We buy for a group of public hospitals, by open tender. Night cleaning teams can't keep up with room disinfection, so we need a self-driving robot that works by dry fog, UV-C light and plasma air cleaning.

1. Quantity: 400 a year, at a middle price. The builder is a small maker of hospital equipment. It can't carry large moulding tools for this volume, and it assembles by hand.
2. Size: within 650 mm in plan in every state, turning on the spot inside a 650 mm circle. At most 1,600 mm high when travelling, and 85 kg.
3. Travel: at least 0.7 m/s on ward floors, over 10 mm door sills and 1 in 12 ramps.
4. UV-C: at least 200 W of lamps, shining all round on surfaces from 600 to 1,400 mm high. No lamp may be exposed in corridors.
5. Fog: at least 350 g/h of dilute hydrogen peroxide or hypochlorous acid, released at least 1,650 mm above the floor. It carries one litre (1.1 kg).
6. Air cleaning must also run with people in the room.
7. Safety: lamps go out when a person is present, without relying on software. One emergency stop ends all motion, UV-C and fog. The robot stops when its front or rear touches something. Closing parts must not injure a hand.
8. Energy: three hours' treatment on one charge, and recharged within eight hours on our docks. These have two contacts, 170 mm above the floor and 56 mm apart.
9. One person must be able to wheel a dead robot away. What they hold takes 150 N forward and 300 N down.
10. Ward staff change lamps and air filters without tools.

The designer's answer:

## What the ward asks of the machine

I work with 70 kg, or 687 N. A 1 in 12 ramp then takes 57 N, plus about 14 N of rolling drag. Treatment draws about 380 W, so three hours need 1,140 Wh. The hard conflict is height: fog must leave above 1,650 mm, from a robot that travels below 1,600 mm.

| Choice | Option | At the brief's limits | Result |
|---|---|---|---|
| Height | Fixed column | Outlets at 1,650 mm break the 1,600 mm limit | Out |
| | Lifting head | 1,412 mm at rest, 1,912 mm raised | Taken |
| Lamp covers | Hinged leaves, 158 mm wide | Reach up to 220 + 158 = 378 mm from the centre; 325 allowed | Out |
| | Revolving doors | Sweep to 185 + 81 = 266 mm | Taken |
| Drive axle | 180 mm behind centre | Turning sweeps 2 × (283 + 180) = 926 mm | Out |
| | On the centre line | Handle corners sweep 571 mm | Taken |
| Fog | 100 W compressor | 440 W in all, so 2.9 h | Out |
| | Nine 2 W mesh discs | 380 W in all, so 3.4 h | Taken |

## Short in the corridor, tall in the room

The head rides on a 160 mm mast that sinks into the column. The frame posts are 700 mm long. Less a 150 mm carriage and two 25 mm buffers, that leaves a 500 mm stroke.

A Tr16 × 4 screw locks itself, so the lift needs no brake. Mast and head weigh about 110 N. The 30 W gearmotor could push with 400 N, too much for a hand, so the control board limits its current, set with a force gauge, to what gives 200 N. With friction of 0.2, the screw then takes 0.43 N m, which at 300 rpm is 13 W.

Two size-15 rails guide the mast, with runners 88 mm apart. An 80 N shove on the raised head, 825 mm above the carriage's middle, puts up to 395 N on a runner, which is little for blocks rated above 11 kN, but as the sprung drive wheels bear 330 N, (687 − 330) × 0.16/1.81 = 32 N up there lifts two castors, and at most 687 × 0.16/1.81 = 61 N tips the robot.

The carriage only rests on the nut, so an arm under the descending head bears its weight and, for the first 60 mm, not the screw's force. Keeper rods let the head rise 60 mm off the nut. If it drops back, rubber pads catch 110 N × 0.06 m = 6.6 J.

## Lamps that turn their backs

Each of three doors has a white cover on one face, and a reflector with two tubes on the other. Half a turn hides or shows the tubes. Three more tubes stand in the mast: 9 × 25 = 225 W.

A door weighs under 2 kg and turns on ball bearings. Even on a 1 in 12 slope its weight turns it with less than 20/12 × 0.081 = 0.14 N m, so 2 N m is ample. The 4 N m peak gives 49 N at the edge, 81 mm from the axis. A lug meets a screw head at each end of the half turn, so a forced door can't wind up its lamp lead.

## Grip on uneven floors

Two hub motors drive; four castors steady the base. Rigid wheels would hang free at a ramp's foot, so each sits on a swing arm. The spring gives 99 × 170/125 = 135 N at the tyre. With the hub's 30 N that makes 165 N a wheel. At the foot of a 1 in 12 ramp the gap under the wheels is 7.4 mm, and the arms drop 8.8 mm.

Rated torque gives 2 × 4/0.085 = 94 N against the ramp's 71 N. With half the robot on one wheel, the 16 mm axle sees 343 N × 30 mm, about 32 MPa. A rubber buffer on each arm props the robot sideways.

## Fog, air and people

Nine atomisers of 45 g/h give 405 g/h. The pump circulates 30 ml/min, far more than they use, to sweep gas from under the meshes. Tank, manifold and hoses are plastic or rubber.

Two air cleaners draw from beneath the robot and blow through filters and plasma cells. They run without lamps or fog.

The lamp relay's coil is fed through three presence radars in series, so a person or a broken lead puts the lamps out whatever the controller does. The stop button drops the contactor that feeds every drive, lamp and fog unit. Rubber safety edges take away the drive toward whatever they touch.

## Pieces for 400 a year

Large moulds are ruled out, so big skins are formed over one-sided tools, and only small pieces are injection moulded.

| Pieces | Material | Process | What it asks of the shape |
|---|---|---|---|
| Shells, front panel, skirt | ABS V0, 3 mm | Thermoformed, routed | Draft, round corners |
| Shoulder, funnel, dome | ASA, 3 mm | Thermoformed | The same |
| Door covers, hatches, sensor band | ABS V0 | Laser-cut, bent hot | Curved one way only |
| Chassis | Steel S235, 4.76 mm | Laser-cut, coated | Flat |
| Deck, roof | Aluminium 5052, 6.35 mm | Laser-cut, reamed | Bearing holes in one plate |
| Legs, rear and seam posts | Aluminium 6061 | Sawn, tapped | Stock sections |
| Mast | Aluminium 6063 | Extruded, sawn | One constant section |
| Swing arms, forks, rail posts, handle blocks | Aluminium 6061 | Milled | Few set-ups |
| Door pivots | Stainless 303 | Turned | Round |
| Air ducts | Galvanised steel | Laser-cut, bent | Open folds |
| Nozzles, cap | PP, ASA | Injection moulded | Even walls |
| Tank | HDPE | Rotomoulded | Rounded, hollow |

Motors, rails, screw, battery, lamps, atomisers and sensors are bought.

## Leads through things that move

A coiled cord hangs in the mast's hollow core, gripped by a gland at each end. Each door's lamp lead passes its hollow upper pivot. The rear shell, front panel and shoulder have slack looms with keyed plugs.

## Building it and getting back in

Assembly runs upward: chassis and wheels, battery, deck with its drives, mast, electronics, doors, roof, skins, head. Two screws free the front panel, which uncovers the control board, its fuses and the computer. The rear shell comes off from outside, and the battery leaves that way.

## Check against the brief

The changes still to be made below, to the wheel drive, the lamp cut-out, the safety edges, the lift and the base, are not yet in the model that follows, and all of them hold up its release.

- **Volume:** suited to 400 a year. **Price:** not costed.
- **Plan and turning:** met as drawn, 566 × 544 mm and 571 mm; to be checked again with the wider base named under the handle.
- **Travelling height:** met, 1,412 mm with the head at rest, 1,442 mm when it stands 30 mm above it. In the room the model also drives with the head up, at 1,912 mm; unless the buyer allows that, the wheels have to be locked until it is down.
- **Mass:** to be weighed. 70 kg is an estimate from robots of this size, below the 85 allowed, but ballast may take all the rest.
- **Speed:** met, 90 rpm on 170 mm tyres is 0.80 m/s. **Ramp:** met by calculation, head down: at 85 kg it takes 834/12 + 17 = 87 N, and the hubs give 94 N at rated torque, 282 N at peak.
- **10 mm sill:** missed from a standstill. Each drive wheel may need 343 N × 40 mm = 13.7 N m, and has 12, so the hub motors and their drive must give more at peak: 417 N × 40 mm = 16.7 N m with ballast up to 85 kg. Pushing the front castors up then takes (834 − 330)/2 × 25.5/27.5 = 234 N, too much for the grip of wheels that bear 330 N, so stiffer springs have to load them more. Grip from rest, and the sill at a run, to be tested.
- **Lamp power:** met, 225 W. **Lamps hidden:** met. **UV coverage:** to be tested. Raised, the tubes span 515 to 1,567 mm, with a gap from 952 to 1,130 mm that is lit only at an angle.
- **Fog rate and height:** 405 g/h from the atomisers' rating, to be tested; outlets at about 1,860 mm, met.
- **One litre:** met. The tank holds about 1.14 litres, and its full alarm sounds near 1.04. In a tank 12 mm lower it would sound near 0.95, 5% short; the 12 × 8.2 = 98 ml more also leave some room for uneven walls.
- **Air cleaning with people present:** met as a function; flow, and the plasma cells' ozone, to be tested.
- **Lamp cut-out:** missed, and to be proved. The circuit works without the controller, but the radars have software of their own, and while the robot moves they rely on its wheel speeds. While the robot stands, infrared detectors without software, all round, have to latch that circuit open at anyone who moves; under way, when its own motion trips them, a contact has to hold it open. Where they sit between the doors, and how the lamps' warmth is kept from tripping them, is to be worked out. They can't see a person who lies still, so staff have to check each room and close the circuit there by hand.
- **Emergency stop:** met. **Stop on touch:** missed above the bumpers, which end 83 mm from the floor: a bed or table top that overhangs them meets the front panel, rear door or handle, which need safety edges too. Lower down, to be tested at the front and, against a flat wall, at the rear. With 52 mm behind it for the fingers, the handle would end 285 mm from the centre and meet the wall before the bumper at 283 mm, so it has 40 mm and ends at 273 mm. The brake lever, at 278 mm, leaves 5 mm for the bumper to switch and the robot to stop. From 0.15 m/s it takes 7 mm to stop, so near a wall it backs at 0.05 m/s and takes at most 7/3 = 2.3 mm. The sides have no bumper.
- **Hands:** missed. Doors press 49 N and the head 110 N, but a thicker obstacle may bear up to about 206 N. A switch has to stop the lift when the head leaves the nut; where it sits, and how its lead follows the 500 mm stroke, is to be worked out. Rising is limited to 200 N, of which the head takes 110, so about 90 N is left to press on a hand. All these forces are to be tested.
- **Three hours:** met when new, 1,280 Wh / 380 W = 3.4 h. Below 89% of capacity it fails, so the pack has to be replaced by then or be larger; how long one must last is to be asked of the buyer.
- **Recharge:** not shown until the buyer confirms that the docks give 8 A at this pack's charging voltage. If so, it takes 50 Ah / 8 A = 6.3 h when switched off. Left on, computer, sensors and floor light would take nearly 2 A of that, so just over eight hours. The control board therefore switches computer and light off on the dock until the battery is full, which saves 33 W / 25.6 V = 1.3 A: 50 Ah / 7.3 A = 6.8 h. **Dock contacts:** height and spacing met. Their faces lie 6 mm inside the bumper's, so reach is to be tried on a dock.
- **Wheeling when dead:** met on level floors; a lever releases both brakes without power. Over sills, missed from a standstill: the front castors take (687 − 330)/2 × 25.5/27.5 = 166 N and the drive wheels at least 330 × 40/75 = 176 N, but 99 N tips the robot. Larger wheels, or a wedge to lay at the sill, are to be worked out.
- **Handle:** missed for tipping, and its strength is to be load-tested. 300 N bends the worst sleeve to 1.84 kN × 23 mm / 318 mm³ = 133 MPa, and twist may add 52, which would leave little margin in soft 303 steel, so the sleeves are of hardened 17-4 PH. With the front castors blocked, at most 687 × 0.16/1.108 = 99 N tips the robot forward, so 150 N is a strength and not a safe push. The castors have to stand further out, under a wider base, as they fill the skirt already, and with ballast, until neither 150 N here nor 80 N on the raised head tips it; the swing arms have to drop further to match, or the drive wheels hang free at a ramp's foot. Even at 85 kg, or 834 N, the castors must bear at least 150 × 1.108/834 = 0.20 m out instead of 0.16; whether that fits the 650 mm circle is to be worked out.
- **Lamps and filters without tools:** filters and door tubes met. Mast tubes to be tried, as their lower ends stay 12 mm below the shoulder's dish.

One fit needs watching: a door motor's shaft has only 0.03 mm of room in its pivot.

design.py (build123d, millimetres) builds the pieces and their assembly, and ends with product, the parts list, where each made piece names the folder of its shop programs. Its other words: bodies: what moves as one, the first standing still; joins: how the copies of a body hold; joints: a tree, each at 0 in the pose drawn; stops: copies that meet at the end of a range; couples: gears, screws, belts and cables; rolls: how it runs on the floor; springs: their two ends; cables: drawn only; order: each copy with the way it comes from, and how far; show: about six seconds of the product at work; along: threaded on before the wire is fixed; bends: pressed aside as the other moves; yearly: how many are made in a year; spec: the ratings, loads, sizes and flows of such a product; drives: what moves each axis; tools: tool points with their payload; unit: two parts of one bought reducer or screw. Part 1 of 5:

FILE: design.py
"""Hospital disinfection robot: dry fog, UV-C and plasma air cleaning on a two-wheel base.

The front is -x and the left side -y. A bearing is an angle round the column, from the front toward the left;
what stands at several bearings is drawn at the front and turned there.
"""
import functools
import math

from build123d import *


def sin(degrees):
    return math.sin(math.radians(degrees))


def cos(degrees):
    return math.cos(math.radians(degrees))


def tan(degrees):
    return math.tan(math.radians(degrees))


def polar(reach, bearing):
    return (-reach * cos(bearing), -reach * sin(bearing))


def corners(x, y):
    return [(-x, -y), (x, -y), (x, y), (-x, y)]


def pair(x, y):
    return [(x, -y), (x, y)]


# Threads and stock
PITCH = {3: 0.5, 4: 0.7, 5: 0.8, 6: 1, 8: 1.25, 10: 1.5}
CLEAR = {3: 3.4, 4: 4.5, 5: 5.5, 6: 6.6, 8: 9, 10: 11}
SINK_D = 11.2  # countersink for ISO 10642 M5
CLINCH = {3: 4.2, 4: 5.4}  # holes for self-clinching nuts
THIN, SHEET, GAUGE, PLATE, DECK_T, BAR = 0.76, 1.9, 3.04, 4.76, 6.35, 25.4
LEAD_IN = 0.5  # chamfer at the mouth of a fit

# Chassis and frame
CASTOR_H, CASTOR_D, CASTOR_W, CASTOR_TRAIL = 95, 75, 24, 20  # large enough for a 10 mm sill
CASTORS, CASTOR_SWEEP = corners(180, 82), 59  # as far out as they can swivel inside the skirt
CHASSIS_R, CHASSIS_TOP = 262, CASTOR_H + PLATE
LEG_L, LEGS = 278, [*pair(-105, 85), *pair(128, 99)]
DECK_R, DECK_Z = 216.5, CHASSIS_TOP + LEG_L  # the rims of deck and roof centre the shells on the doors
DECK_TOP = DECK_Z + DECK_T
POST_L, REAR_POST_R, POST_THREAD, POST_SIDE_THREAD = 700, 112, 22, 12
ROOF_Z = DECK_TOP + POST_L
ROOF_TOP = ROOF_Z + DECK_T
ROOF_HOLE_R, ROOF_FRONT, ROOF_NOTCH_X, ROOF_NOTCH_W = 84, -170, -160, 150
DOWEL_D, DOWEL_L, DOWEL_IN, DOWEL_HOLE, POST_DOWELS = 3, 12, 7, 8, [(-9, -9), (9, 9)]  # ISO 2338, in both ends of the rail posts
LOOM_X, LOOM_W, LOOM_L, LOOM_R, GROMMET_D, GLAND_D, GLAND_PITCH = -176, 28, 136, 6, 16, 16, 1.5

# Drive wheels on sprung swing arms; the pivot lies low, so that braking takes little load off the tyre
WHEEL_D, WHEEL_W, WHEEL_Y, AXLE_D, AXLE_FLAT = 170, 50, 205, 16, 7
ARM_Y, ARM_X, ARM_Z, ARM_BUMP, ARM_DROOP = 162, -125, 42, 2, 4  # 4 mm up into the rubber, and 9 down for a ramp's foot
AXLE_AT = (-ARM_X, WHEEL_D / 2 - ARM_Z)
TAIL_X, TAIL_LOW, TAIL_TOP, TAIL_HOLE, ARM_EYE_R, ARM_BOSS_R = 170, 6, 18, 15, 15, 20  # from the pivot
PIN_D, BUSH_D, BUSH_L, BUSH_FLANGE = 10, 12, 10, 1.5
FORK_L, FORK_H, FORK_FLOOR, FORK_EAR, FORK_GAP, FORK_MOUTH = 36, 66, 31, 11, BAR + 2 * BUSH_FLANGE + 0.2, 1
FORK_W, FORK_CORNER, FORK_HOLES, FORK_THREAD, FORK_PIN_X = FORK_GAP + 2 * FORK_EAR, 7, corners(11, 17), 14, CASTOR_H - ARM_Z
SPRING_D, SPRING_WIRE, SPRING_FREE, SPRING_COILS, SPRING_CAP_T = 24, 2.2, 63, 7, 2  # 99 N, which puts 165 N on each drive wheel
SPRING_Z = ARM_Z + TAIL_TOP
SPRING_L, SLEEVE_D, STALK_D = CASTOR_H - SPRING_CAP_T - SPRING_Z, 18.5, 12
SLEEVE_L = round(SPRING_L - (TAIL_X + SLEEVE_D / 2) * sin(ARM_BUMP), 1)
REBOUND_T, REBOUND_Z, WASHER_T = 5, 31, 2
BUMP_X, BUMP_D, BUMP_H, BUMP_STUD = 200, 25, CASTOR_H - SPRING_Z, 10  # a buffer on the tail touches the chassis at rest: with 270 N/mm at the tyre, the wheels prop the robot sideways
TAIL_END = BUMP_X + 14
STALK_END = CASTOR_H - SPRING_CAP_T - REBOUND_Z
WHEEL_BAY = [(-50, 104), (26, 104), (26, 177), (92, 177), (92, 234), (-92, 234), (-92, 177), (-50, 177)]

# Battery, power gear and lidar
BATTERY_L, BATTERY_W, BATTERY_H, BATTERY_X, BATTERY_PLAY = 240, 164, 165, 46, 1  # it comes out at the rear: between the legs, over the black band and under the door motor
TIE_L, TIE_TIP = 200, 10
TIE_Y, BATTERY_BAR_W, BATTERY_BAR_L, STOP_W, STOP_H, STOP_FOOT, STOP_HOLES = 95, 30, 208, 70, 30, 28, pair(17, 24)
SERVO_AT, SERVO_HOLES = (-178, 0), corners(28, 68)
(REAR_SOCKET_AT, CONTACTOR_AT), (DIODE_AT, FUSE_AT), EDGE_RELAY_AT = pair(135, 170), pair(200, 125), (-190, -130)
GEAR_HOLES, GEAR_H, SOCKET_H, ROOF_SOCKET_AT = pair(0, 23), 28, 20, (-142, -88)
GLOW_HOLE, BUMPER_HOLES, BUMPER_LEAD_Z, BUMPER_LEAD_D = (-108, -205), [(-240, 0), (240, 0)], 79, 4
SHELF_RISE, SHELF_R, SHELF_WALL_H, SHELF_POSTS = 135, 261, 52, [*pair(-218, 90), *pair(-135, 208)]
SHELF_Z, SHELF_BACK, SHELF_TIP, SHELF_WALL_GAP = CHASSIS_TOP + SHELF_RISE, (-154, 42), (-82, 218), 13
LIDAR_X, LIDAR_HOLES = -203, corners(24, 24)
PROBE_D, PROBE_Z = 8, 30  # the air probes look into the lidar's slot through the shelf's side walls

# Body skin
WALL, SEAM = 3, 0.4  # each shell stands back from a seam by SEAM
COLUMN_R, BASE_R = 220, 270
BODY_Z, RIM_Z, SHOULDER_Z = 137, 1158, 1172
BODY = [(0, 120), (BASE_R, 120), (BASE_R, 240, 60), (COLUMN_R, 342, 200), (COLUMN_R, 1175), (0, 1175)]
CUT_R = 5  # corners of routed openings
SLOT_Z, SLOT_H, SLOT_X = 250, 28, 64  # the lidar's slot ends SLOT_X before the side seams
DOOR_BEARINGS, DOOR_HALF, DOOR_H, DOOR_GAP = (60, 180, 300), 21, 663, 3
DOOR_MID = DECK_TOP + POST_L / 2
OPENING_Z, OPENING_TOP = DOOR_MID - DOOR_H / 2 - DOOR_GAP, DOOR_MID + DOOR_H / 2 + DOOR_GAP
SIDE_OPENING_X, SIDE_OPENING_Y, REAR_OPENING_W = 27.5, 133.8, 167  # a turning cover clears the edges that it passes by 3.5
AIR_BEARINGS = (120, 240)
HATCH_HALF, HATCH_H, HATCH_Z, HATCH_GAP, HATCH_X, HATCH_Y = 18.5, 67, 435, 1.5, 42.5, 143
HATCH_NOTCH_W, HATCH_NOTCH_H = 28, 12.5  # for a fingertip
VENT_D, VENT_RISE, VENT_STEP, VENT_COUNT, VENT_Z = 4, 8, 2, 13, 551
NOSE_X, NOSE_W, NOSE_Z, NOSE_FOOT_R, NOSE_TAPER, NOSE_EDGE_R, NOSE_TOP_R = 187, 234, 505, 100, 16, 12, 4.5
NOSE_KNEE, NOSE_CHEST, NOSE_TOP = (240, 610), (243, 850), (273, 1125)
NOSE = [(0, 440), (216, 440), (*NOSE_KNEE, 400), (*NOSE_CHEST, 900), NOSE_TOP, (NOSE_TOP[0], 1175), (0, 1175)]
NOSE_OPENING_W, NOSE_OPENING_Z, NOSE_OPENING_R = 170, 528, 60  # the service opening behind the nose
NOSE_GAP, NOSE_WAY, STOP_NOTCH_W, STOP_NOTCH_Z, STOP_NOTCH_TOP = 0.1, 50, 70, 1056, 1143
EYE_Z, NOSE_SCREW_BEARING, NOSE_SCREW_R, NOSE_SCREW_Z = 970, 24, 242, 765
NOSE_BLOCK_R, NOSE_BLOCK_Y, NOSE_BLOCK_T, NOSE_BLOCK_PLAY = NOSE_SCREW_R - WALL - 0.15, 75, 12, 2.5
NOSE_OVER = 0.25  # its formed wall comes out up to this much thicker under screws and detector
WINDOW_W, WINDOW_H, WINDOW_Z, WINDOW_X = 19, 84, 702, 241
BROW_SHIFT, BROW_FOOT, BROW_CREST, BROW_EDGE_R = 40, (358, 980), (232, 1174), 6  # a cone set back, so that it fades out along the sides
BROW = [(0, BROW_FOOT[1]), BROW_FOOT, (*BROW_CREST, 30), (150, 1192), (0, 1192)]
BROW_EDGE = [(-300, 1047), (-252, 1050, 8), (-NOSE_X, 1124), (-70, RIM_Z), (300, RIM_Z)]
BROW_PLAN = [(-150, 133), (-247, 100, 13), (-280, 0, 240), (-247, -100, 13), (-150, -133)]
DRAFT = 3
DISH_Z, NECK_HOLE_R, DISH_SCREW_R = 1142, 91, 103
RIM = [(0, 1040), (COLUMN_R + 5.2, 1040), (COLUMN_R - 0.8, SHOULDER_Z, 12), (162, SHOULDER_Z, 50), (118, DISH_Z, 15), (0, DISH_Z)]
WIPER_R, WIPER_OUT_R, WIPER_T, PILLAR_D = 80.2, 113, 1.5, 9.525
WIPER_RING_T, WIPER_RING_HOLE = 11, 6  # on two such rings the wiper hangs where the funnel comes to rest and the raised mast has its baffles
WIPER_TOP = DISH_Z - WALL - 2 * WIPER_RING_T
NECK_EDGE_W, NECK_EDGE_H, NECK_LEAD, NECK_LEAD_D = 7.5, 8, (96, 30), 3  # the safety edge round the neck, and its lead's reach and bearing
STOP_Z, WELL_D, WELL_RIM_D, WELL_DEPTH, WELL_WALL = 1108, 50, 58, 13, 2
PANEL_HOLE = 22.5  # IEC 60947-5-1 hole for 22 mm panel devices
STRIP_W, SEAM_SCREW_X, SEAM_SCREW_Z, SEAM_SCREW_TOP = 30, -7, 180, 1146
STRIP_Z, STRIP_TOP, TAB_Z, TAB_TOP = 392, 1156, 152, 204
STRIP_Y, TAB_Y = (math.sqrt((r - WALL) ** 2 - (STRIP_W / 2) ** 2) - WALL for r in (COLUMN_R, BASE_R))
BASE_BRACKET, ROOF_BRACKET, BRACKET_END = (30, 28, pair(19, 8)), (16, 38, [(17, 0), (30, 0)]), 9  # width, foot and its holes
SEAM_BAR, FRAME_Y = 12.7, STRIP_Y - 0.3  # a post backs each seam strip between deck and roof
SEAM_POSTS = pair(-SEAM_SCREW_X, FRAME_Y - SEAM_BAR / 2)
HANDLE_T, HANDLE_H, HANDLE_Y, HANDLE_X, HANDLE_LEG, HANDLE_R, HANDLE_EDGE_R = 12.7, 25.4, 236, 25, 60, 188, 3  # it ends 10 inside the rear bumper's face
HANDLE_SCREWS, BLOCK_H = (52, 70), 35
HANDLE_Z = ROOF_TOP + BLOCK_H / 2
BLOCK_X, BLOCK_L, BLOCK_Y, BLOCK_HOLES, BLOCK_GAP = 30, 62, 164, [(37, 180), (85, 180)], 1
STAY_D, STAY_L, STAY_PLAY, STAY_HOLE, STAY_THREAD = 15, 33, 0.03, 15.5, 12  # sleeves that carry the handle through the shell
STAY_Y = HANDLE_Y - HANDLE_T - STAY_L
FITTED_D, FITTED_L, FITTED_THREAD, FITTED_HEAD_D, FITTED_HEAD_H = 6.5, 40, 9.5, 10, 4.5  # ISO 7379 shoulder screw, M5
HANDLE_BORE_D, HANDLE_BORE_H = 10.5, 4.7
REAR_PANEL = {"switch": (161, 185), "socket": (199, 185), "camera": (180, 210)}  # bearing and height
RELEASE_BEARING = 170  # the brake release sits in the black band, which stays on the chassis
RADAR_R, RADAR_HOLES, RADAR_LEAD = 196, pair(10, 12), (32, 0)  # under the roof, over each air cleaner
CONTACT_Z, CONTACT_Y, CONTACT_W, CONTACT_H, CONTACT_RISE = 170, 28, 40, 22, 2

# Skirt
SKIRT_Z, SKIRT_TOP, SKIRT_R, SKIRT_HOLE_R = 37, 97, 267.5, 244
SKIRT = [(0, SKIRT_Z), (SKIRT_R, SKIRT_Z, 12), (SKIRT_R + 68 * tan(DRAFT), SKIRT_Z + 68), (0, SKIRT_Z + 68)]
SKIRT_POSTS = [polar(250.5, bearing) for bearing in (7, 45, 135, 187, 225, 315)]
BAND_R, BAND_T, BAND_Z, BAND_H, BUTT = 266.8, 2, 85, 62, 0.3
SONAR_D, SONAR_HOLE, SONAR_Z, SONAR_BEARINGS = 18, 18.4, 117, (15, 50, 160, 200, 310, 345)
BUMPER_Z, BUMPER_H, BUMPER_R, BUMPER_HALF = 58, 25, 283, 56
GLOW_R, GLOW_W, GLOW_T = 257, 6, 3

# Ball bearing 6001 in its housing, for the doors and the lift screw
JOURNAL_D, BEARING_D, BEARING_W, SHOULDER_D, PRESS, SLIDE = 12, 28, 8, 16, 0.01, 0.02  # the seat is N6 and the journal g6
HOUSING_D, HOUSING_H, HOUSING_BORE, HOUSING_HOLES = 50, 10, 21, corners(14, 14)
PILOT_D, PILOT_L = 25, 3  # housing and gearmotor enter the same reamed hole of the plate, H7/g6

# Revolving lamp doors, from the door's axis; the cover faces -x
DOOR_AXIS_R, PIVOT_NECK, PIVOT_FLANGE_D, PIVOT_FLANGE_T, PIVOT_JOURNAL, PIVOT_PILOT = 185, 6, 44, 4, 12, 5
SHAFT_D, KEY_W, KEY_TO = 8, 2, 5  # DIN 6885 keyway for the gearmotor's shaft
PIVOT_SET_Z = PIVOT_FLANGE_T + PIVOT_NECK / 2  # the set screw stays above the bearing housing
PIVOT_HOLES, END_W, FLAG_Y = [*pair(-10, 14), (17, 0)], 152, 55
END_FLOAT, SENSE_GAP, FLAG_H, SWITCH_L = 1, 1, 4, 34  # the door stands on its lower bearing and is free in the upper one
DOOR_WAYS, LUG_L, DOOR_STOPS = (1, 1, -1), 18, pair(-8.3, FLAG_Y)  # a lug under each door meets a screw's head on the deck at both ends of its half turn
DOOR_MOTOR_HOLES, DOOR_MOTOR_EAR = [*pair(-12, 26), *pair(30, 26)], 4
END_OUT = (POST_L - END_FLOAT) / 2 - HOUSING_H - PIVOT_NECK - PIVOT_FLANGE_T
END_IN = END_OUT - DECK_T
TRAY_X, TRAY_HALF, WING_TIP, EAR_L, EAR_Y, EAR_W = 7.4, 42, (24, 74), 27, 7, 23  # the reflector
TUBE_L, TUBE_D, TUBE_Y, TUBE_RISE = 437, 26, 22, 18  # T8, 25 W
LAMP_PIN_Y, LAMP_PIN_D, LAMP_PIN_L = 6.35, 2.4, 7.5  # G13 cap
HOLDER_SCREW, LEAD_HOLE, LEAD_HOLE_D, HOLDER_FOOT = TUBE_L / 2 + 19, TUBE_L / 2 + 32, 6, 3
BALLAST_L, BALLAST_W, BALLAST_H, BALLAST_PITCH, BALLAST_EAR = 150, 36, 22, 140, 3
RIB_W, RIB_T, RIB_Z, RIB_SCREW_Y, RIB_THREAD, RIB_SLOT = 76, 10, 290, 28, 13, 7  # the cover's two ribs; the upper one is screwed through slots, as ABS grows more

# Head lift
LIFT, RAISED, BUFFER_H = 500, 30, 25  # the head stands RAISED above its rest
RAIL_X, RAIL_Y, RAIL_L, RAIL_W, RAIL_PITCH, RAIL_HOLES = -105, 45, 660, 15, 60, 11  # size 15 profile rail
RAIL_SEAT, RAIL_PLAY = 1, 0.1  # a milled groove
RAIL_SPOTS = [(k - (RAIL_HOLES - 1) / 2) * RAIL_PITCH for k in range(RAIL_HOLES)]
RUNNER_H, RUNNER_L, RUNNER_W, RUNNER_HOLES, RUNNER_THREAD, RUNNER_Z = 28, 61, 34, corners(13, 13), 5, 44
FRONT_POSTS = pair(RAIL_X + RAIL_SEAT - BAR / 2, RAIL_Y)
POSTS = [*FRONT_POSTS, *(polar(REAR_POST_R, bearing) for bearing in AIR_BEARINGS)]
LEAD_X, LEAD_D, LEAD_PITCH, LEAD_NUT_D, LEAD_FLANGE_D, LEAD_FLANGE_T, LEAD_NUT_HOLES = -103, 16, 4, 26, 48, 8, pair(0, 19)  # Tr16 x 4
CARRIAGE_X, CARRIAGE_T, CARRIAGE_W, CARRIAGE_H = RAIL_X + RUNNER_H, 9.53, 128, POST_L - LIFT - 2 * BUFFER_H
CARRIAGE_Z = DECK_TOP + BUFFER_H + RAISED + CARRIAGE_H / 2
NUT_BLOCK_L, NUT_BLOCK_W, NUT_BLOCK_H, NUT_BLOCK_HOLES, NUT_BORE = 46, 54, 30, corners(21, 8), LEAD_NUT_D + 1  # the block only rests on the nut's pads
GUIDE_T, GUIDE_HALF = 8, RAIL_Y - BAR / 2 - 0.4
NUT_PADS, NUT_PAD_T, NUT_PAD_BORE, NUT_PAD = 4, 5, LEAD_NUT_D + 0.5, [(x, y, 15) for x, y in corners(17, 25)]  # rubber between the nut's flange and the block
HAND_LIFT, KEEPER_L, KEEPER_TIP, KEEPER_HOLE = 60, 140, 7, CLEAR[6]  # two M5 rods let the head rise this far off the nut, and so limit its fall
LIFT_FLAG, FLAG_THREAD, LIFT_FLAG_X = (12, 0), 7, CARRIAGE_X - NUT_BLOCK_L  # a steel screw head for the lift's switches
SPACER, SPACER_HOLES = 31.75, [spot for z in (-62, -32, 32, 62) for spot in ((-8, z), (8, z))]
BUFFERS, MOTOR_DROP, COUPLING_D, COUPLING_L, COUPLING_Z = pair(-72, 60), 60, 20, 30, 318
COUPLING_SCREWS = [(0, COUPLING_L / 4), (0, 3 * COUPLING_L / 4)]
MAST_L, MAST_R, MAST_WALL, MAST_FLOORS, BAY_HALF, BAY_BEARING, PORT_R = 700, 80, 2.5, (8, 5, 5), 20, 40, 70
BAY_FLOOR, MAST_Z = -CARRIAGE_X - CARRIAGE_T - SPACER, CARRIAGE_Z - CARRIAGE_H / 2
BAY_BEARINGS, MAST_TUBE_Z, MAST_BALLAST_Z, MIRROR_L, MIRROR_WING = (0, 120, 240), 439, 83, 518, (23, 44)
MAST_PORTS, PORT_THREAD, MAST_LEAD_D, MAST_CORD_Z = [polar(PORT_R, bearing) for bearing in DOOR_BEARINGS], 14, 6.5, MAST_BALLAST_Z + BALLAST_L / 2 + 10
CAP_LEAD, FUNNEL_SCREWS = polar(26, DOOR_BEARINGS[0]), [polar(60, bearing) for bearing in BAY_BEARINGS]
BAFFLE_T, BAFFLE_DROP, BAFFLE_SIDE = 12, 19, [(-68.5, 14, 13), (-36.5, 14), (-36.5, 18.6), (-59.4, 40.5), (-62, 50.2), (-77.5, 31.1, 68)]  # round a lampholder, along the reflector and out to the wiper

# Electronics tray on the front posts: spots are (-y, z)
TRAY_FACE, TRAY_W, TRAY_Z, TRAY_TOP = RAIL_X + RAIL_SEAT - BAR - GAUGE, 140, 440, 1030
TRAY_SCREWS = [DOOR_MID + k * RAIL_PITCH for k in (-4.5, 0.5, 4.5)]
LIFT_SWITCHES = [(LIFT_FLAG[0], CARRIAGE_Z - RAISED + z) for z in (0, LIFT)]
CONTROL_W, CONTROL_H, CONTROL_Z, CONTROL_HOLES, BOARD_T, BOARD_RISE = 136, 160, 625, corners(63, 75) + pair(0, 41), 1.6, 8
CONTROL_PLUGS = {
    "key": (-50, -71), "glow": (-30, -71), "sonar": (-18, -71), "feed": (-3, -70), "wheels": (23, -71), "contactor": (38, -71), "battery": (52, -71),
    "right air": (-58, -54), "right door": (-41, -54), "rear door": (-21, -54), "head": (0, -54), "lift": (21, -54), "left door": (41, -54), "left air": (58, -54),
    "right switches": (-49, 71), "right lamps": (-34, 71), "rear switches": (-19, 71), "stop": (0, 71), "rear lamps": (21, 71), "left lamps": (34, 71), "left switches": (49, 71),
    "right radar": (-56, 55), "computer": (-39, 55), "person": (-26, 55), "neck edge": (-15, 55), "lower limit": (-4, 55), "front radar": (14, 55), "upper limit": (36, 55), "left radar": (56, 55),
    "probes": (-54, 38), "mast lamps": (60, 23), "edges": (-28, -20), "charger": (-35, -10)}
HOOD_Z, HOOD_REACH, HOOD_FOOT, HOOD_HOLES = CONTROL_Z + CONTROL_H / 2 + 5, 34, 24, [(-22, 15), (22, 15)]
COMPUTER_Z, COMPUTER_HOLES = 875, corners(25, 88)
CAMERA_REACH, CAMERA_HOLES, CAMERA_FOOT_HOLES = 77, pair(0, 22.5), [(-12, 66), (12, 66)]
CAMERA_BRACKET_W, CAMERA_BRACKET_ENDS, CAMERA_WEB, RADAR_REACH = 44, (-30, 75), 50, 70  # heights from the camera's middle

# Air cleaners, from the column's axis
DUCT_BACK, DUCT_HALF, DUCT_H, DUCT_DEPTH, LIP_BEARING, LIP_L = REAR_POST_R + BAR / 2, 50, 226, 86, 16, 34
MAGNET_D, MAGNET_T, HATCH_MAGNETS = 10, 3, pair(0, 22)
LIP_SEAL_W, LIP_SEAL_T, LIP_SEAL_X, DUCT_PAD_T, DUCT_PAD_GAP = 6, 3.2, 19, 10, 8  # the shell squeezes the strips by a third
LIP_R = math.sqrt((COLUMN_R - WALL) ** 2 - (MAGNET_D / 2) ** 2) - MAGNET_T
DUCT_SCREWS, FAN_HOLES, FAN_T, AIR_HOLE_D, PLASMA_HOLES = (75, 105), corners(35.75, 35.75), 38, 68, [(-36, 0), (36, 0)]
FILTER_R, FILTER_L, FILTER_W, FILTER_H, FILTER_TAB, DUCT_LEAD = 167, 72, 95.5, 50, 17.5, (30, 95)  # the cassette fills the duct's width, and the hatch stands before its tab
SEAT_L, SEAT_H, SEAT_WALL = 80, 17, 2  # it holds the filter just above the hatch's sill
FILTER_X = (SEAT_L - FILTER_L) / 2
GASKET_L, GASKET_W, GASKET_T, GASKET_SQUEEZE = 58, 78, 3, 1  # the opening in the cassette's foam gasket
FILTER_Z = SEAT_H + GASKET_T - GASKET_SQUEEZE
FILTER_RAIL_L, FILTER_RAIL_H, FILTER_RAIL_T, FILTER_RAIL_RAMP, FILTER_RAIL_HOLES = 74, 14, 7.94, (12, 3), [(-22, 7), (22, 7)]
FILTER_RAIL = Plane((-FILTER_R, 0, FILTER_Z + FILTER_H), x_dir=(1, 0, 0), z_dir=(0, -1, 0))
BLEED_D, BLEED_AT = 10, (30, 95)  # a little filtered air keeps the column flushed outward
PIPE_D, PIPE_WALL, PIPE_LEAN, PIPE_GAP, PIPE_FLANGE_W, PIPE_FLANGE_T = 75, 2, 3, 3.5, 84, 3  # the intakes lean in, clear of the wheel bays
PIPE_TOP = DECK_Z - FAN_T - PIPE_FLANGE_T
PIPE_H, PIPE_HOLE_D, PIPE_HOLES = PIPE_TOP - CHASSIS_TOP - PIPE_GAP, 50, pair(86, 124)
AIR_LEAD = (18 - DUCT_BACK, DUCT_LEAD[0])

# Head, from the foot of its neck
NECK_Z = MAST_Z + MAST_L + DECK_T
HEAD_R, FUNNEL_H, DOME_Z, CROWN_Z = 202.3, 174, 177, 268
HEAD_SEAL = 4  # a foam strip on the funnel's edge, which the dome squeezes by a quarter
NECK_TURN, FUNNEL_TURN = (88, 55), (HEAD_R - 1.7, 143)
FUNNEL = [(0, 0), (85, 0, 6), (*NECK_TURN, 60), (*FUNNEL_TURN, 45), (HEAD_R + 0.3, FUNNEL_H + 6), (0, FUNNEL_H + 6)]
GRILLE_D, GRILLE_ROWS, GRILLE_BEARINGS = 4, (102, 112, 122, 132, 142), range(48, 89, 8)
DOME_R, DOME_CENTRE, DOME_FROM, DOME_TO = 315, -37, 15, 38  # a sphere between these angles from the top
DOME_MID, DOME_REACH = (DOME_FROM + DOME_TO) / 2, DOME_R / cos((DOME_TO - DOME_FROM) / 2)
DOME = [(0, DOME_Z - 6), (HEAD_R + 0.5, DOME_Z - 6),
        (HEAD_R - 1.4, DOME_CENTRE + (DOME_R - (HEAD_R - 1.4) * sin(DOME_TO)) / cos(DOME_TO), 6),
        (DOME_REACH * sin(DOME_MID), DOME_CENTRE + DOME_REACH * cos(DOME_MID), DOME_R),
        ((DOME_R - (CROWN_Z - DOME_CENTRE) * cos(DOME_FROM)) / sin(DOME_FROM), CROWN_Z, 15), (0, CROWN_Z)]
HEAD_BAND_R, HEAD_BAND_Z, HEAD_BAND_H, HEAD_BAND_T = 204, 160, 30, 1.5
CAP_D, CAP_H, CAP_WALL, CAP_BOSS_D = 144, 28, 2.5, 13.4
CAP_RING_BORE, CAP_RING_D, CAP_RING_T, CAP_MAGNETS = 48, 132, 0.91, [polar(29.2, bearing) for bearing in DOOR_BEARINGS]
NOZZLE_TILT, NOZZLE_D, NOZZLE_H, NOZZLE_WALL, NOZZLE_MOUTH = 28, 68, 10, 2.5, 7
NOZZLE_BEARINGS = [door + step for door in DOOR_BEARINGS for step in (-45, 0, 45)]
STEM_D, STEM_L, STEM_HOLE, STEM_THREAD, STEM_PITCH, STEM_DEPTH = 22, 8, 22.5, 16, 1.5, 11.5
BARB_D, BARB_END, PURGE_Y, MANIFOLD_BARBS = 2.8, -32, 8.7, pair(0, 12)  # for hose of 2.5 bore
HEAD_DECK_Z, HEAD_DECK_D, SEAL_W, SEAL_T, FUNNEL_MOUTH, FUNNEL_PORT_D = 110, 299, 5, 5, 76, 12.5  # the funnel's cone squeezes the seal by a third
HEAD_DECK_TOP = HEAD_DECK_Z + GAUGE
DOME_POSTS = [polar(60, bearing) for bearing in BAY_BEARINGS]
TANK_D, TANK_H, TANK_NECK_D, TANK_NECK_H, TANK_MOUTH, OUTLET, OUTLET_D = 108, 145.5, 44, 24, 30, (22, 0), 8  # 1 litre up to the full sensor
TANK = [(0, 0), (TANK_D / 2, 0, 8), (TANK_D / 2, TANK_H, 8), (TANK_NECK_D / 2, TANK_H, 3), (TANK_NECK_D / 2, TANK_H + TANK_NECK_H, 6), (0, TANK_H + TANK_NECK_H)]
FILLER_D = TANK_NECK_D + 6
TANK_PORTS = {"return": (180, 131), "low": (150, 15), "full": (150, 131)}  # bearing and height
HEAD_UNITS = {"fan": (107, 17), "speaker": (110, 70), "pump": (104, 120), "manifold": (108, 180), "board": (100, 255), "leads": (112, 312)}  # reach and bearing
FOG_FAN_HOLES, UNIT_HOLES, HOSE_HOLE = [(22, 46), (-22, -46)], pair(0, 27), (0, 44)
BLOWER_R, BLOWER_H, INTAKE_D, INTAKE_FILTER_D, INTAKE_FILTER_T = 44, 33, 56, 72, 5
FOG_W, FOG_L, FOG_HOLES = 70, 100, corners(26.5, 45.5)
SHIELD_RISE, SHIELD_T, SHIELD_EAVES = 35, 2, 10
FOG_PLUGS = {**{f"disc {k + 1}": (-30, 9 * (k - 4)) for k in range(9)}, "speaker": (30, -35), "fan": (30, -24), "pump": (30, -13), "level": (30, 1), "cord": (28, 22)}

# Lanes of the cables
UNDER_DECK, OVER_ROOF, RISER_X, FRONT_LANE, PIPE_LANE, SONAR_LANE, CORE_LANE, COIL_R, PLUG_H = 322, 1120, -140, -190, 189, 257, 23.5, 18, 5


# ---------------------------------------------------------------- sketches and planes
def outline(points):
    """A face in XY through corners (x, y) or (x, y, radius)."""
    spots, rim = [Vector(*p[:2]) for p in points], []
    for k, corner in enumerate(spots):
        radius = points[k][2] if len(points[k]) > 2 else 0
        back, on = (spots[k - 1] - corner).normalized(), (spots[(k + 1) % len(spots)] - corner).normalized()
        half = back.get_angle(on) / 2
        crest = corner + (back + on).normalized() * (radius / sin(half) - radius) if radius else None
        rim.append((corner + back * (radius / tan(half)), crest, corner + on * (radius / tan(half))))
    edges = []
    for (start, crest, end), (following, _, _) in zip(rim, rim[1:] + rim[:1]):
        edges += [Edge.make_three_point_arc(start, crest, end)] if crest is not None else []
        edges += [Edge.make_line(end, following)] if (following - end).length > 1e-6 else []
    face = Face(Wire(edges))
    return face if face.normal_at().Z > 0 else -face


def inset(points, depth):
    """The corners of a path, moved to its left by depth."""
    spots = [Vector(*p[:2]) for p in points]
    ways = [(b - a).normalized() for a, b in zip(spots, spots[1:])]
    moved = []
    for point, spot, a, b in zip(points, spots, ways[:1] + ways, ways + ways[-1:]):
        spot += Vector(-(a + b).Y, (a + b).X) * (depth / (1 + a.dot(b)))
        moved.append((spot.X, spot.Y, point[2] - math.copysign(1, a.cross(b).Z) * depth if len(point) > 2 else 0))
    return moved


def folded(points, thickness):
    """The section of a sheet that lies to the left of a path, bent at one thickness of radius."""
    spots = [Vector(*p) for p in points]
    bends = [(b.X, b.Y, thickness * (2 if (b - a).cross(c - b).Z > 0 else 1)) for a, b, c in zip(spots, spots[1:], spots[2:])]
    path = [points[0], *bends, points[-1]]
    return outline(path + inset(path, thickness)[::-1])


def panel(width, low, high, radius=0, middle=0):
    """A rectangle from low to high along y."""
    return outline([(middle + side * width / 2, y, radius) for side, y in ((-1, low), (1, low), (1, high), (-1, high))])


def section(points, depth=0):
    """The half section of a turned shape from its (r, z) corners; with depth, of what lies that far inside it."""
    return Plane.XZ * outline(inset(points, depth) if depth else points)


def stepped(*steps):
    """The half section of a shaft, from (diameter, from z, to z) of each step."""
    return section([(0, steps[0][1]), *((d / 2, z) for d, low, high in steps for z in (low, high)), (0, steps[-1][2])])


def ring(bore, outside, low, high):
    return section([(bore / 2, low), (outside / 2, low), (outside / 2, high), (bore / 2, high)])


def hexagon(flats, z=0):
    return Pos(0, 0, z) * outline([polar(flats / 2 / cos(30), 60 * k) for k in range(6)])


def facing(bearing, reach=0, z=0, rise=0):
    """A plane that looks outward at a bearing, and upward by rise, with its x level."""
    way = Vector(*polar(1, bearing))
    return Plane(way * reach + Vector(0, 0, z), x_dir=Vector(0, 0, 1).cross(way), z_dir=way * cos(rise) + Vector(0, 0, sin(rise)))


def on_line(bearing, low, high, z, shift=0):
    """The plane that touches a turned face at height z, where its profile runs straight from low to high."""
    slope = (high[0] - low[0]) / (high[1] - low[1])
    return facing(bearing, low[0] + slope * (z - low[1]) - shift, z, -math.degrees(math.atan(slope)))


def head_unit(name):
    reach, bearing = HEAD_UNITS[name]
    return Rot(0, 0, bearing) * Pos(-reach, 0)


STOP_PLANE = on_line(0, BROW_FOOT, BROW_CREST, STOP_Z, BROW_SHIFT)
EYE_PLANE = on_line(0, NOSE_CHEST, NOSE_TOP, EYE_Z)
NOSE_SCREWS = [facing(side * NOSE_SCREW_BEARING, NOSE_SCREW_R, NOSE_SCREW_Z) for side in (1, -1)]
RELEASE_PLANE = facing(RELEASE_BEARING, BAND_R, SONAR_Z)
NOZZLE_PLANES = [facing(bearing, 0, DOME_CENTRE, 90 - NOZZLE_TILT).offset(DOME_R) for bearing in NOZZLE_BEARINGS]
REAR_PLANES = {name: facing(bearing, BASE_R, z) for name, (bearing, z) in REAR_PANEL.items()}
TANK_PLANES = {name: facing(bearing, TANK_D / 2, z) for name, (bearing, z) in TANK_PORTS.items()}
VENT_PLANES = [facing(bearing + (i - (VENT_COUNT - 1) / 2) * VENT_STEP, COLUMN_R, VENT_Z + (k - (VENT_COUNT - 1) / 2) * VENT_RISE)
               for bearing in AIR_BEARINGS for i in range(VENT_COUNT) for k in range(VENT_COUNT)]
FUNNEL_SLOPE = (FUNNEL_TURN[1] - NECK_TURN[1]) / (FUNNEL_TURN[0] - NECK_TURN[0])
GRILLE_PLANES = [on_line(side * bearing, NECK_TURN, FUNNEL_TURN, NECK_TURN[1] + (r - NECK_TURN[0]) * FUNNEL_SLOPE)
                 for side in (-1, 1) for bearing in GRILLE_BEARINGS for r in GRILLE_ROWS]


# ---------------------------------------------------------------- features of the part that is being built
def holes(diameter, spots=((0, 0),), on=Plane.XY, depth=None):
    """Holes at spots of a plane or place: through, or to depth on both sides of it."""
    with Locations(on), Locations(*spots):
        Hole(diameter / 2, depth)


def chamfered(diameter, spots, on):
    """Through holes with a lead-in at the plane that they enter."""
    with Locations(on), Locations(*spots):
        CounterSinkHole(diameter / 2, diameter / 2 + LEAD_IN, counter_sink_angle=90)


def tapped(size, spots, on, depth):
    """Blind tapped holes, drilled three pitches deeper than their thread."""
    holes(size, spots, on, depth)
    holes(size - PITCH[size], spots, on, depth + 3 * PITCH[size])


# ---------------------------------------------------------------- skin
@functools.cache
def nose_body(depth=0):
    """The bulge on the front, or what lies depth inside it."""
    back = 30
    grow = back * tan(NOSE_TAPER) - depth / cos(NOSE_TAPER)
    half, low, radius = NOSE_W / 2 + grow, NOSE_Z - grow, NOSE_FOOT_R + grow
    with BuildPart() as nose:
        extrude(facing(0, NOSE_X - back) * outline([(-half, low, radius), (half, low, radius), (half, 1300), (-half, 1300)]), 130, taper=NOSE_TAPER)
        revolve(section(NOSE, depth), Axis.Z, mode=Mode.INTERSECT)
        flanks = nose.faces().filter_by(lambda face: face.bounding_box().max.X > back - NOSE_X - 1)
        crease = [edge for face in flanks for edge in face.edges() if edge.bounding_box().max.X < -NOSE_X and (edge @ 0.5).Z < NOSE_TOP[1] + 5]
        fillet(crease, NOSE_EDGE_R - depth)
        extrude(below_brow(SEAM + depth), 300, both=True, mode=Mode.INTERSECT)
        fillet(nose.edges().filter_by(lambda edge: edge.bounding_box().min.Z > BROW_EDGE[0][1] - 1 - depth and edge.bounding_box().min.X < BROW_EDGE[1][0] - 1 + depth), NOSE_TOP_R - depth)
    return nose.part


def below_brow(depth=0):
    """Seen from the side: all that lies depth or more under the shoulder's lower edge."""
    return Plane.XZ * outline([(-300, 0), *inset(BROW_EDGE, -depth), (300, 0)])


@functools.cache
def shoulder_body(depth=0):
    """The top of the column with its dish and brow, or what lies depth inside it."""
    with BuildPart() as slope:
        revolve(Pos(BROW_SHIFT, 0) * section(BROW, depth), Axis((BROW_SHIFT, 0, 0), (0, 0, 1)))
    with BuildPart() as brow:
        extrude(Plane.XY.offset(RIM[0][1]) * outline(inset(BROW_PLAN, depth)), 140, taper=DRAFT)
        add(slope.part, mode=Mode.INTERSECT)
        fillet(brow.edges().filter_by(lambda edge: edge.bounding_box().min.Z > BROW_EDGE[1][1] + 5 and edge.bounding_box().min.X < 20 - COLUMN_R), BROW_EDGE_R - depth)
        holes(2 * COLUMN_R - 20, on=Plane.XY.offset(SHOULDER_Z), depth=150)
    with BuildPart() as top:
        revolve(section(RIM, depth), Axis.Z)
        add(slope.part, mode=Mode.INTERSECT)
        fillet(top.edges().filter_by(lambda edge: edge.geom_type != GeomType.LINE and edge.bounding_box().max.X < 0), BROW_EDGE_R - depth)
        add(brow.part)
    return top.part


def nose_cutout():
    """Seen from the front: the opening behind the nose, and the shell's top edge as it follows the brow."""
    (x0, z0, _), (x1, z1), (x2, z2) = BROW_EDGE[1:4]
    half = NOSE_OPENING_W / 2
    start = -math.sqrt(COLUMN_R ** 2 - half ** 2)
    line = [(start, z0 + (z1 - z0) * (start - x0) / (x1 - x0) - 1), (x1, z1 - 1), *((x1 + (x2 - x1) * k / 6, z1 + (z2 - z1) * k / 6) for k in range(1, 7))]
    edge = [(math.sqrt(COLUMN_R ** 2 - x ** 2), z - 1.5 * SEAM) for x, z in line]
    side = [(half, NOSE_OPENING_Z, NOSE_OPENING_R), *edge, (edge[-1][0] + 12, RIM_Z + 12), (edge[-1][0] + 12, RIM_Z + 30)]
    return side + [(-y, *rest) for y, *rest in side[::-1]]


def side_opening(side, edge, low, high, far=300):
    """Seen from the front or rear: an opening from edge out through the side of a shell."""
    return outline([(side * edge, low, CUT_R), (side * far, low), (side * far, high), (side * edge, high, CUT_R)])


def half_shell(bearing):
    with BuildPart() as shell:
        revolve(section(BODY), Axis.Z)
        revolve(section(BODY, WALL), Axis.Z, mode=Mode.SUBTRACT)
        extrude(facing(bearing, SEAM) * panel(600, BODY_Z, RIM_Z - SEAM), 300, mode=Mode.INTERSECT)
    return shell.part


def make_front_shell():
    with BuildPart() as shell:
        add(half_shell(0))
        extrude(facing(0) * outline(nose_cutout()), 300, mode=Mode.SUBTRACT)
        for side in (-1, 1):
            extrude(facing(0, SIDE_OPENING_X) * side_opening(side, SIDE_OPENING_Y, OPENING_Z, OPENING_TOP), 300, mode=Mode.SUBTRACT)
        extrude(facing(0, SLOT_X) * panel(600, SLOT_Z, SLOT_Z + SLOT_H), 300, mode=Mode.SUBTRACT)
        holes(CLEAR[4], [(SEAM_SCREW_X, SEAM_SCREW_Z), (SEAM_SCREW_X, SEAM_SCREW_TOP)], Plane.XZ)
    return shell.part


def make_rear_shell():
    reach = HATCH_H / 2 + HATCH_GAP
    with BuildPart() as shell:
        add(half_shell(180))
        extrude(facing(180) * panel(REAR_OPENING_W, OPENING_Z, OPENING_TOP, CUT_R), 300, mode=Mode.SUBTRACT)
        for side in (-1, 1):
            extrude(facing(180, HATCH_X) * side_opening(side, HATCH_Y, HATCH_Z - reach, HATCH_Z + reach), 300, mode=Mode.SUBTRACT)
        holes(STAY_HOLE, [(x, HANDLE_Z) for x in HANDLE_SCREWS], Plane.XZ)
        holes(CLEAR[5], [(-CONTACT_Y, 0), (CONTACT_Y, 0)], facing(180, 0, CONTACT_Z))
        with Locations(*REAR_PLANES.values()):
            Hole(PANEL_HOLE / 2, 2 * WALL)
        with Locations(*VENT_PLANES):
            Hole(VENT_D / 2, 2 * WALL)
    return shell.part


def stop_notch():
    return panel(STOP_NOTCH_W, STOP_NOTCH_Z, STOP_NOTCH_TOP, CUT_R)


def window_outline(gap=0):
    return panel(WINDOW_W - 2 * gap, gap - WINDOW_H / 2, WINDOW_H / 2 - gap, WINDOW_W / 2 - gap)


def make_nose():
    """The grey front panel is the service hatch: it lies on the shell, and with its two screws out it slides forward and down from under the brow."""
    with BuildPart() as nose:
        add(nose_body())
        add(nose_body(WALL), mode=Mode.SUBTRACT)
        revolve(stepped((2 * (COLUMN_R + NOSE_GAP), 0, SHOULDER_Z)), Axis.Z, mode=Mode.SUBTRACT)
        extrude(facing(0) * stop_notch(), 300, mode=Mode.SUBTRACT)
        extrude(facing(0, 0, WINDOW_Z) * window_outline(), 300, mode=Mode.SUBTRACT)
        with Locations(*NOSE_SCREWS):
            Hole(CLEAR[4] / 2, 2 * WALL)
        holes(PANEL_HOLE, on=EYE_PLANE, depth=2 * WALL)
    return nose.part


def make_nose_block():
    """Bonded on the front shell beside its opening; it guides the nose on and takes one of its screws."""
    flank = [(-x, NOSE_W / 2 - WALL - NOSE_BLOCK_PLAY - (x - NOSE_X) * tan(NOSE_TAPER)) for x in (NOSE_X, BASE_R)]
    with BuildPart() as block:
        with BuildSketch():
            add(outline([*flank, (-BASE_R, NOSE_BLOCK_Y), (-NOSE_X, NOSE_BLOCK_Y)]))
            Circle(NOSE_BLOCK_R, mode=Mode.INTERSECT)
            Circle(COLUMN_R, mode=Mode.SUBTRACT)
        extrude(amount=NOSE_BLOCK_T)
        holes(4, on=facing(-NOSE_SCREW_BEARING, NOSE_BLOCK_R, NOSE_BLOCK_T / 2))
    return block.part


def make_window():
    """Infrared-clear black acrylic before the depth camera."""
    with BuildPart() as window:
        extrude(window_outline(0.2), WALL)
    return window.part

def make_shoulder():
    with BuildPart() as trim:
        extrude(below_brow(), 300, both=True)
        revolve(stepped((2 * COLUMN_R - 80, DISH_Z - 10, SHOULDER_Z)), Axis.Z, mode=Mode.SUBTRACT)
    with BuildPart() as shoulder:
        add(shoulder_body())
        add(shoulder_body(WALL), mode=Mode.SUBTRACT)
        add(trim.part, mode=Mode.SUBTRACT)
        holes(2 * NECK_HOLE_R, on=Plane.XY.offset(DISH_Z))
        holes(CLEAR[4], [polar(DISH_SCREW_R, bearing) for bearing in DOOR_BEARINGS], Plane.XY.offset(DISH_Z))
        holes(NECK_LEAD_D, [polar(*NECK_LEAD)], Plane.XY.offset(DISH_Z), 2 * WALL)
        holes(WELL_D, on=STOP_PLANE, depth=4 * WALL)
    return shoulder.part


def make_stop_well():
    """The cup in the brow that guards the stop button."""
    outside, rim = WELL_D / 2 - 0.3, WELL_RIM_D / 2
    with BuildPart() as well:
        revolve(stepped((WELL_RIM_D, -WALL, 1.2)), Axis.Z)
        add(STOP_PLANE.location.inverse() * shoulder_body(), mode=Mode.SUBTRACT)
        revolve(section([(0, -WELL_DEPTH - WALL), (outside, -WELL_DEPTH - WALL, 2), (outside, 1), (0, 1)]), Axis.Z)
        revolve(section([(0, -WELL_DEPTH), (outside - WELL_WALL, -WELL_DEPTH, 1), (outside - WELL_WALL, 0), (rim - 1, 3), (0, 3)]), Axis.Z, mode=Mode.SUBTRACT)
        holes(PANEL_HOLE)
    return well.part


def neck_ring(radius, thickness, lead_hole):
    with BuildPart() as washer:
        revolve(ring(2 * radius, 2 * WIPER_OUT_R, 0, thickness), Axis.Z)
        holes(PILLAR_D + 1.5, [polar(DISH_SCREW_R, bearing) for bearing in DOOR_BEARINGS])
        holes(lead_hole, [polar(*NECK_LEAD)])
    return washer.part


def make_wiper():
    """Shuts the neck: under the funnel while the head is down, round the mast and its baffles while it is up."""
    return neck_ring(WIPER_R, WIPER_T, NECK_LEAD_D)


def make_wiper_ring():
    """Closed-cell foam between the shoulder and the wiper."""
    return neck_ring(NECK_HOLE_R, WIPER_RING_T, WIPER_RING_HOLE)


def curved_panel(half, height):
    """A piece of the column's wall, half degrees to each side of the front, about z = 0."""
    with BuildPart() as cover:
        revolve(Rot(0, 0, 180 - half) * ring(2 * (COLUMN_R - WALL), 2 * COLUMN_R, -height / 2, height / 2), Axis.Z, 2 * half)
        fillet(cover.edges().filter_by(lambda edge: abs(edge.length - WALL) < 1e-3), CUT_R - 1)
    return cover.part


def make_door_cover():
    return curved_panel(DOOR_HALF, DOOR_H)


def hatch_notch(middle=0):
    return panel(HATCH_NOTCH_W, HATCH_H / 2 - HATCH_NOTCH_H, HATCH_H, 8, middle)


def make_hatch():
    with BuildPart() as hatch:
        add(curved_panel(HATCH_HALF, HATCH_H))
        extrude(facing(0) * hatch_notch(), 300, mode=Mode.SUBTRACT)
    return hatch.part


def seam_lap(height, screw):
    """Bonded inside the rear shell's edge; it laps under the front shell and keeps the UV light in."""
    with BuildPart() as lap:
        extrude(panel(STRIP_W, 0, height, 2), WALL)
        holes(CLEAR[4], [(SEAM_SCREW_X, screw)])
    return lap.part


def make_seam_strip():
    return seam_lap(STRIP_TOP - STRIP_Z, SEAM_SCREW_TOP - STRIP_Z)


def make_seam_tab():
    return seam_lap(TAB_TOP - TAB_Z, SEAM_SCREW_Z - TAB_Z)


def shell_bracket(screw, width, foot, spots):
    """An angle whose upright, at x = 0, takes a seam screw at that height."""
    with BuildPart() as bracket:
        extrude(Plane.XZ * folded([(0, screw + BRACKET_END), (0, 0), (foot, 0)], GAUGE), width / 2, both=True)
        holes(CLEAR[5], spots)
        holes(CLINCH[4], [(0, screw)], Plane.YZ)
    return bracket.part


def make_base_bracket():
    return shell_bracket(SEAM_SCREW_Z - CHASSIS_TOP, *BASE_BRACKET)


def make_roof_bracket():
    return shell_bracket(SEAM_SCREW_TOP - ROOF_TOP, *ROOF_BRACKET)


def make_handle():
    back, end = HANDLE_X + HANDLE_LEG + HANDLE_R, HANDLE_X
    path = [(end, -HANDLE_Y), (back, -HANDLE_Y, HANDLE_R), (back, HANDLE_Y, HANDLE_R), (end, HANDLE_Y)]
    with BuildPart() as handle:
        extrude(outline(path + inset(path, HANDLE_T)[::-1]), HANDLE_H / 2, both=True)
        fillet(handle.edges().filter_by(lambda edge: (edge @ 0.5).X > end + 1 and abs((edge @ 0.5).Z) > 1), HANDLE_EDGE_R)
        with Locations(*(Pos(x, 0) * facing(bearing, HANDLE_Y).location for x in HANDLE_SCREWS for bearing in (90, 270))):
            CounterBoreHole(FITTED_D / 2, HANDLE_BORE_D / 2, HANDLE_BORE_H, 2 * HANDLE_T)
    return handle.part


FOOT_PLANE, FOOT_WALL, FOOT_DEPTH = Plane.XZ.offset(HANDLE_T - HANDLE_Y), 2.5, 25


def foot_body(depth=0):
    """The wedge between the handle's straight end and the round shell, or its hollow."""
    high = HANDLE_H / 2 - 0.5 - depth
    with BuildPart() as body:
        extrude(FOOT_PLANE.offset(depth) * panel(HANDLE_LEG - 2 * depth, -high, high, 4 - depth, HANDLE_X + HANDLE_LEG / 2), FOOT_DEPTH, taper=-1)
    return body.part


def make_handle_foot():
    with BuildPart() as foot:
        add(foot_body())
        add(foot_body(FOOT_WALL), mode=Mode.SUBTRACT)
        for x in HANDLE_SCREWS:
            extrude(FOOT_PLANE * Pos(x, 0) * Face(Wire.make_circle(STAY_D / 2 + 0.15)), 2 * FOOT_WALL, taper=-1, mode=Mode.SUBTRACT)
        holes(2 * COLUMN_R, depth=HANDLE_H)
    return foot.part


def make_handle_block():
    with BuildPart() as block:
        extrude(panel(BLOCK_L, BLOCK_Y, FRAME_Y - BLOCK_GAP, middle=BLOCK_X + BLOCK_L / 2), BLOCK_H / 2, both=True)
        Cylinder(COLUMN_R - WALL - BLOCK_GAP, 2 * BLOCK_H, mode=Mode.INTERSECT)
        holes(CLEAR[5], BLOCK_HOLES)
        holes(STAY_D, [(x, 0) for x in HANDLE_SCREWS], FOOT_PLANE, STAY_L)
        tapped(5, [(x, 0) for x in HANDLE_SCREWS], Plane.XZ.offset(-STAY_Y), STAY_THREAD)
    return block.part


def sleeve_profile():
    """From the end that stands in the block to the one under the handle."""
    r = (STAY_D - STAY_PLAY) / 2
    return [(r - 2 * LEAD_IN, 0), (r, 2 * LEAD_IN), (r, STAY_L)]


def make_handle_sleeve():
    """Goes into its block from outside, through foot and shell. A shoulder screw passes handle and sleeve into the block's thread, so that fits carry the load and all comes off from outside."""
    with BuildPart() as sleeve:
        revolve(section([(0, 0), *sleeve_profile(), (0, STAY_L)]), Axis.Z)
        chamfered(FITTED_D, [(0, 0)], Plane.XY.offset(STAY_L))
    return sleeve.part


def make_contact_block():
    """The insulator for the two charging contacts; z = 0 touches the base."""
    with BuildPart() as block:
        extrude(Pos(0, 0, -CONTACT_RISE - WALL) * panel(2 * CONTACT_Y + CONTACT_W + 12, -CONTACT_H / 2 - 5, CONTACT_H / 2 + 5, 6), 2 * CONTACT_RISE + WALL + 2)
        holes(2 * BASE_R, [(0, -BASE_R)], Plane.XZ)
        for y in (-CONTACT_Y, CONTACT_Y):
            extrude(Pos(y, 0, CONTACT_RISE) * panel(CONTACT_W + 0.6, -CONTACT_H / 2 - 0.3, CONTACT_H / 2 + 0.3, 3), 3, mode=Mode.SUBTRACT)
        holes(CLEAR[5] + 0.3, [(-CONTACT_Y, 0), (CONTACT_Y, 0)])
    return block.part


def make_charging_contact():
    with BuildPart() as contact:
        extrude(panel(CONTACT_W, -CONTACT_H / 2, CONTACT_H / 2, 3), PLATE)
        with Locations((0, 0, PLATE)):
            CounterSinkHole(CLEAR[5] / 2, SINK_D / 2, counter_sink_angle=90)
    return contact.part


def skirt_opening():
    """Round, with a bay for each castor to swivel in."""
    with BuildSketch() as opening:
        Circle(SKIRT_HOLE_R)
        with Locations(*CASTORS):
            Circle(CASTOR_SWEEP)
        fillet([corner for corner in opening.vertices() if abs(corner.Y) > 1 and abs(math.hypot(corner.X, corner.Y) - SKIRT_HOLE_R) < 1e-3], 2 * CUT_R)
    return opening.face()


def make_skirt():
    with BuildPart() as skirt:
        revolve(section(SKIRT), Axis.Z)
        revolve(section(SKIRT, WALL), Axis.Z, mode=Mode.SUBTRACT)
        split(bisect_by=Plane.XY.offset(SKIRT_TOP), keep=Keep.BOTTOM)
        extrude(skirt_opening(), SKIRT_TOP, mode=Mode.SUBTRACT)
        holes(CLEAR[5], SKIRT_POSTS)
        holes(BUMPER_LEAD_D, [(0, BUMPER_LEAD_Z)], Plane.YZ)
    return skirt.part


def hoop(radius, thickness, height):
    """A strip bent round and butted at the rear."""
    gap = math.degrees(BUTT / radius)
    with BuildPart() as band:
        revolve(Rot(0, 0, gap / 2) * ring(2 * (radius - thickness), 2 * radius, 0, height), Axis.Z, 360 - gap)
    return band.part


def make_sensor_band():
    with BuildPart() as band:
        add(hoop(BAND_R, BAND_T, BAND_H))
        with Locations(*(facing(bearing, BAND_R, SONAR_Z - BAND_Z) for bearing in SONAR_BEARINGS)):
            Hole(SONAR_HOLE / 2, 2 * BAND_T)
        holes(PANEL_HOLE, on=facing(RELEASE_BEARING, BAND_R, SONAR_Z - BAND_Z), depth=2 * BAND_T)
    return band.part


# ---------------------------------------------------------------- chassis and suspension
def shifted(spots, at):
    return [(x + at[0], y + at[1]) for x, y in spots]


def both_sides(spots):
    return [(x, side * y) for side in (-1, 1) for x, y in spots]


FORK_SCREWS = both_sides(shifted(FORK_HOLES, (ARM_X, ARM_Y)))
SPRING_BOLTS = pair(ARM_X + TAIL_X, ARM_Y)
STOP_SCREWS = [(BATTERY_X + end * (BATTERY_L / 2 + BATTERY_PLAY + x), y) for end in (-1, 1) for x, y in STOP_HOLES]
BASE_BRACKET_SCREWS = both_sides([(SEAM_SCREW_X + y, TAB_Y - x) for x, y in BASE_BRACKET[2]])
ROOF_BRACKET_SCREWS = both_sides([(SEAM_SCREW_X + y, STRIP_Y - x) for x, y in ROOF_BRACKET[2]])
SOCKET_SCREWS = shifted(GEAR_HOLES, ROOF_SOCKET_AT)
DOWELS = [spot for post in FRONT_POSTS for spot in shifted(POST_DOWELS, post)]
GEAR_SCREWS = [*shifted(SERVO_HOLES, SERVO_AT), *(spot for at in (CONTACTOR_AT, FUSE_AT, DIODE_AT, EDGE_RELAY_AT, REAR_SOCKET_AT) for spot in shifted(GEAR_HOLES, at))]


def make_chassis():
    with BuildPart() as chassis:
        with BuildSketch():
            Circle(CHASSIS_R)
        extrude(amount=PLATE)
        for side in (-1, 1):
            extrude(outline([(x, side * y, 5) for x, y in WHEEL_BAY]), PLATE, mode=Mode.SUBTRACT)
        holes(CLEAR[10], CASTORS)
        holes(CLEAR[8], LEGS + SPRING_BOLTS)
        holes(GROMMET_D, [GLOW_HOLE, *BUMPER_HOLES])
        holes(PIPE_HOLE_D, PIPE_HOLES)
        holes(CLEAR[6], FORK_SCREWS)
        holes(6, pair(BATTERY_X, TIE_Y))
        holes(5, STOP_SCREWS + BASE_BRACKET_SCREWS + SHELF_POSTS + SKIRT_POSTS)
        holes(4, GEAR_SCREWS)
    return chassis.part


def fork_outline():
    half = FORK_GAP / 2
    ear = [(FORK_FLOOR, half, FORK_CORNER), (FORK_H - FORK_MOUTH, half), (FORK_H, half + FORK_MOUTH), (FORK_H, FORK_W / 2), (0, FORK_W / 2)]
    return outline(ear + [(x, -y, *radius) for x, y, *radius in ear[::-1]])


def make_fork():
    """Drawn flat; it hangs under the chassis by its face at x = 0."""
    with BuildPart() as fork:
        extrude(fork_outline(), FORK_L / 2, both=True)
        for bearing in (90, 270):
            chamfered(PIN_D, [(0, 0)], Pos(FORK_PIN_X, 0) * facing(bearing, FORK_W / 2).location)
        tapped(6, [spot[::-1] for spot in FORK_HOLES], Plane.YZ, FORK_THREAD)
    return fork.part


def arm_outline():
    (x, y), eye, boss, end = AXLE_AT, ARM_EYE_R, ARM_BOSS_R, TAIL_END
    return outline([(-eye, eye, eye - 1), (-eye, -eye, eye - 1), (20, -eye, 30), (x - eye, TAIL_LOW, 30), (end, TAIL_LOW, 3), (end, TAIL_TOP, 3),
                    (x + boss, TAIL_TOP, 8), (x + boss, y + boss, boss - 1), (x - 13, y + boss, boss), (eye, eye, 30)])
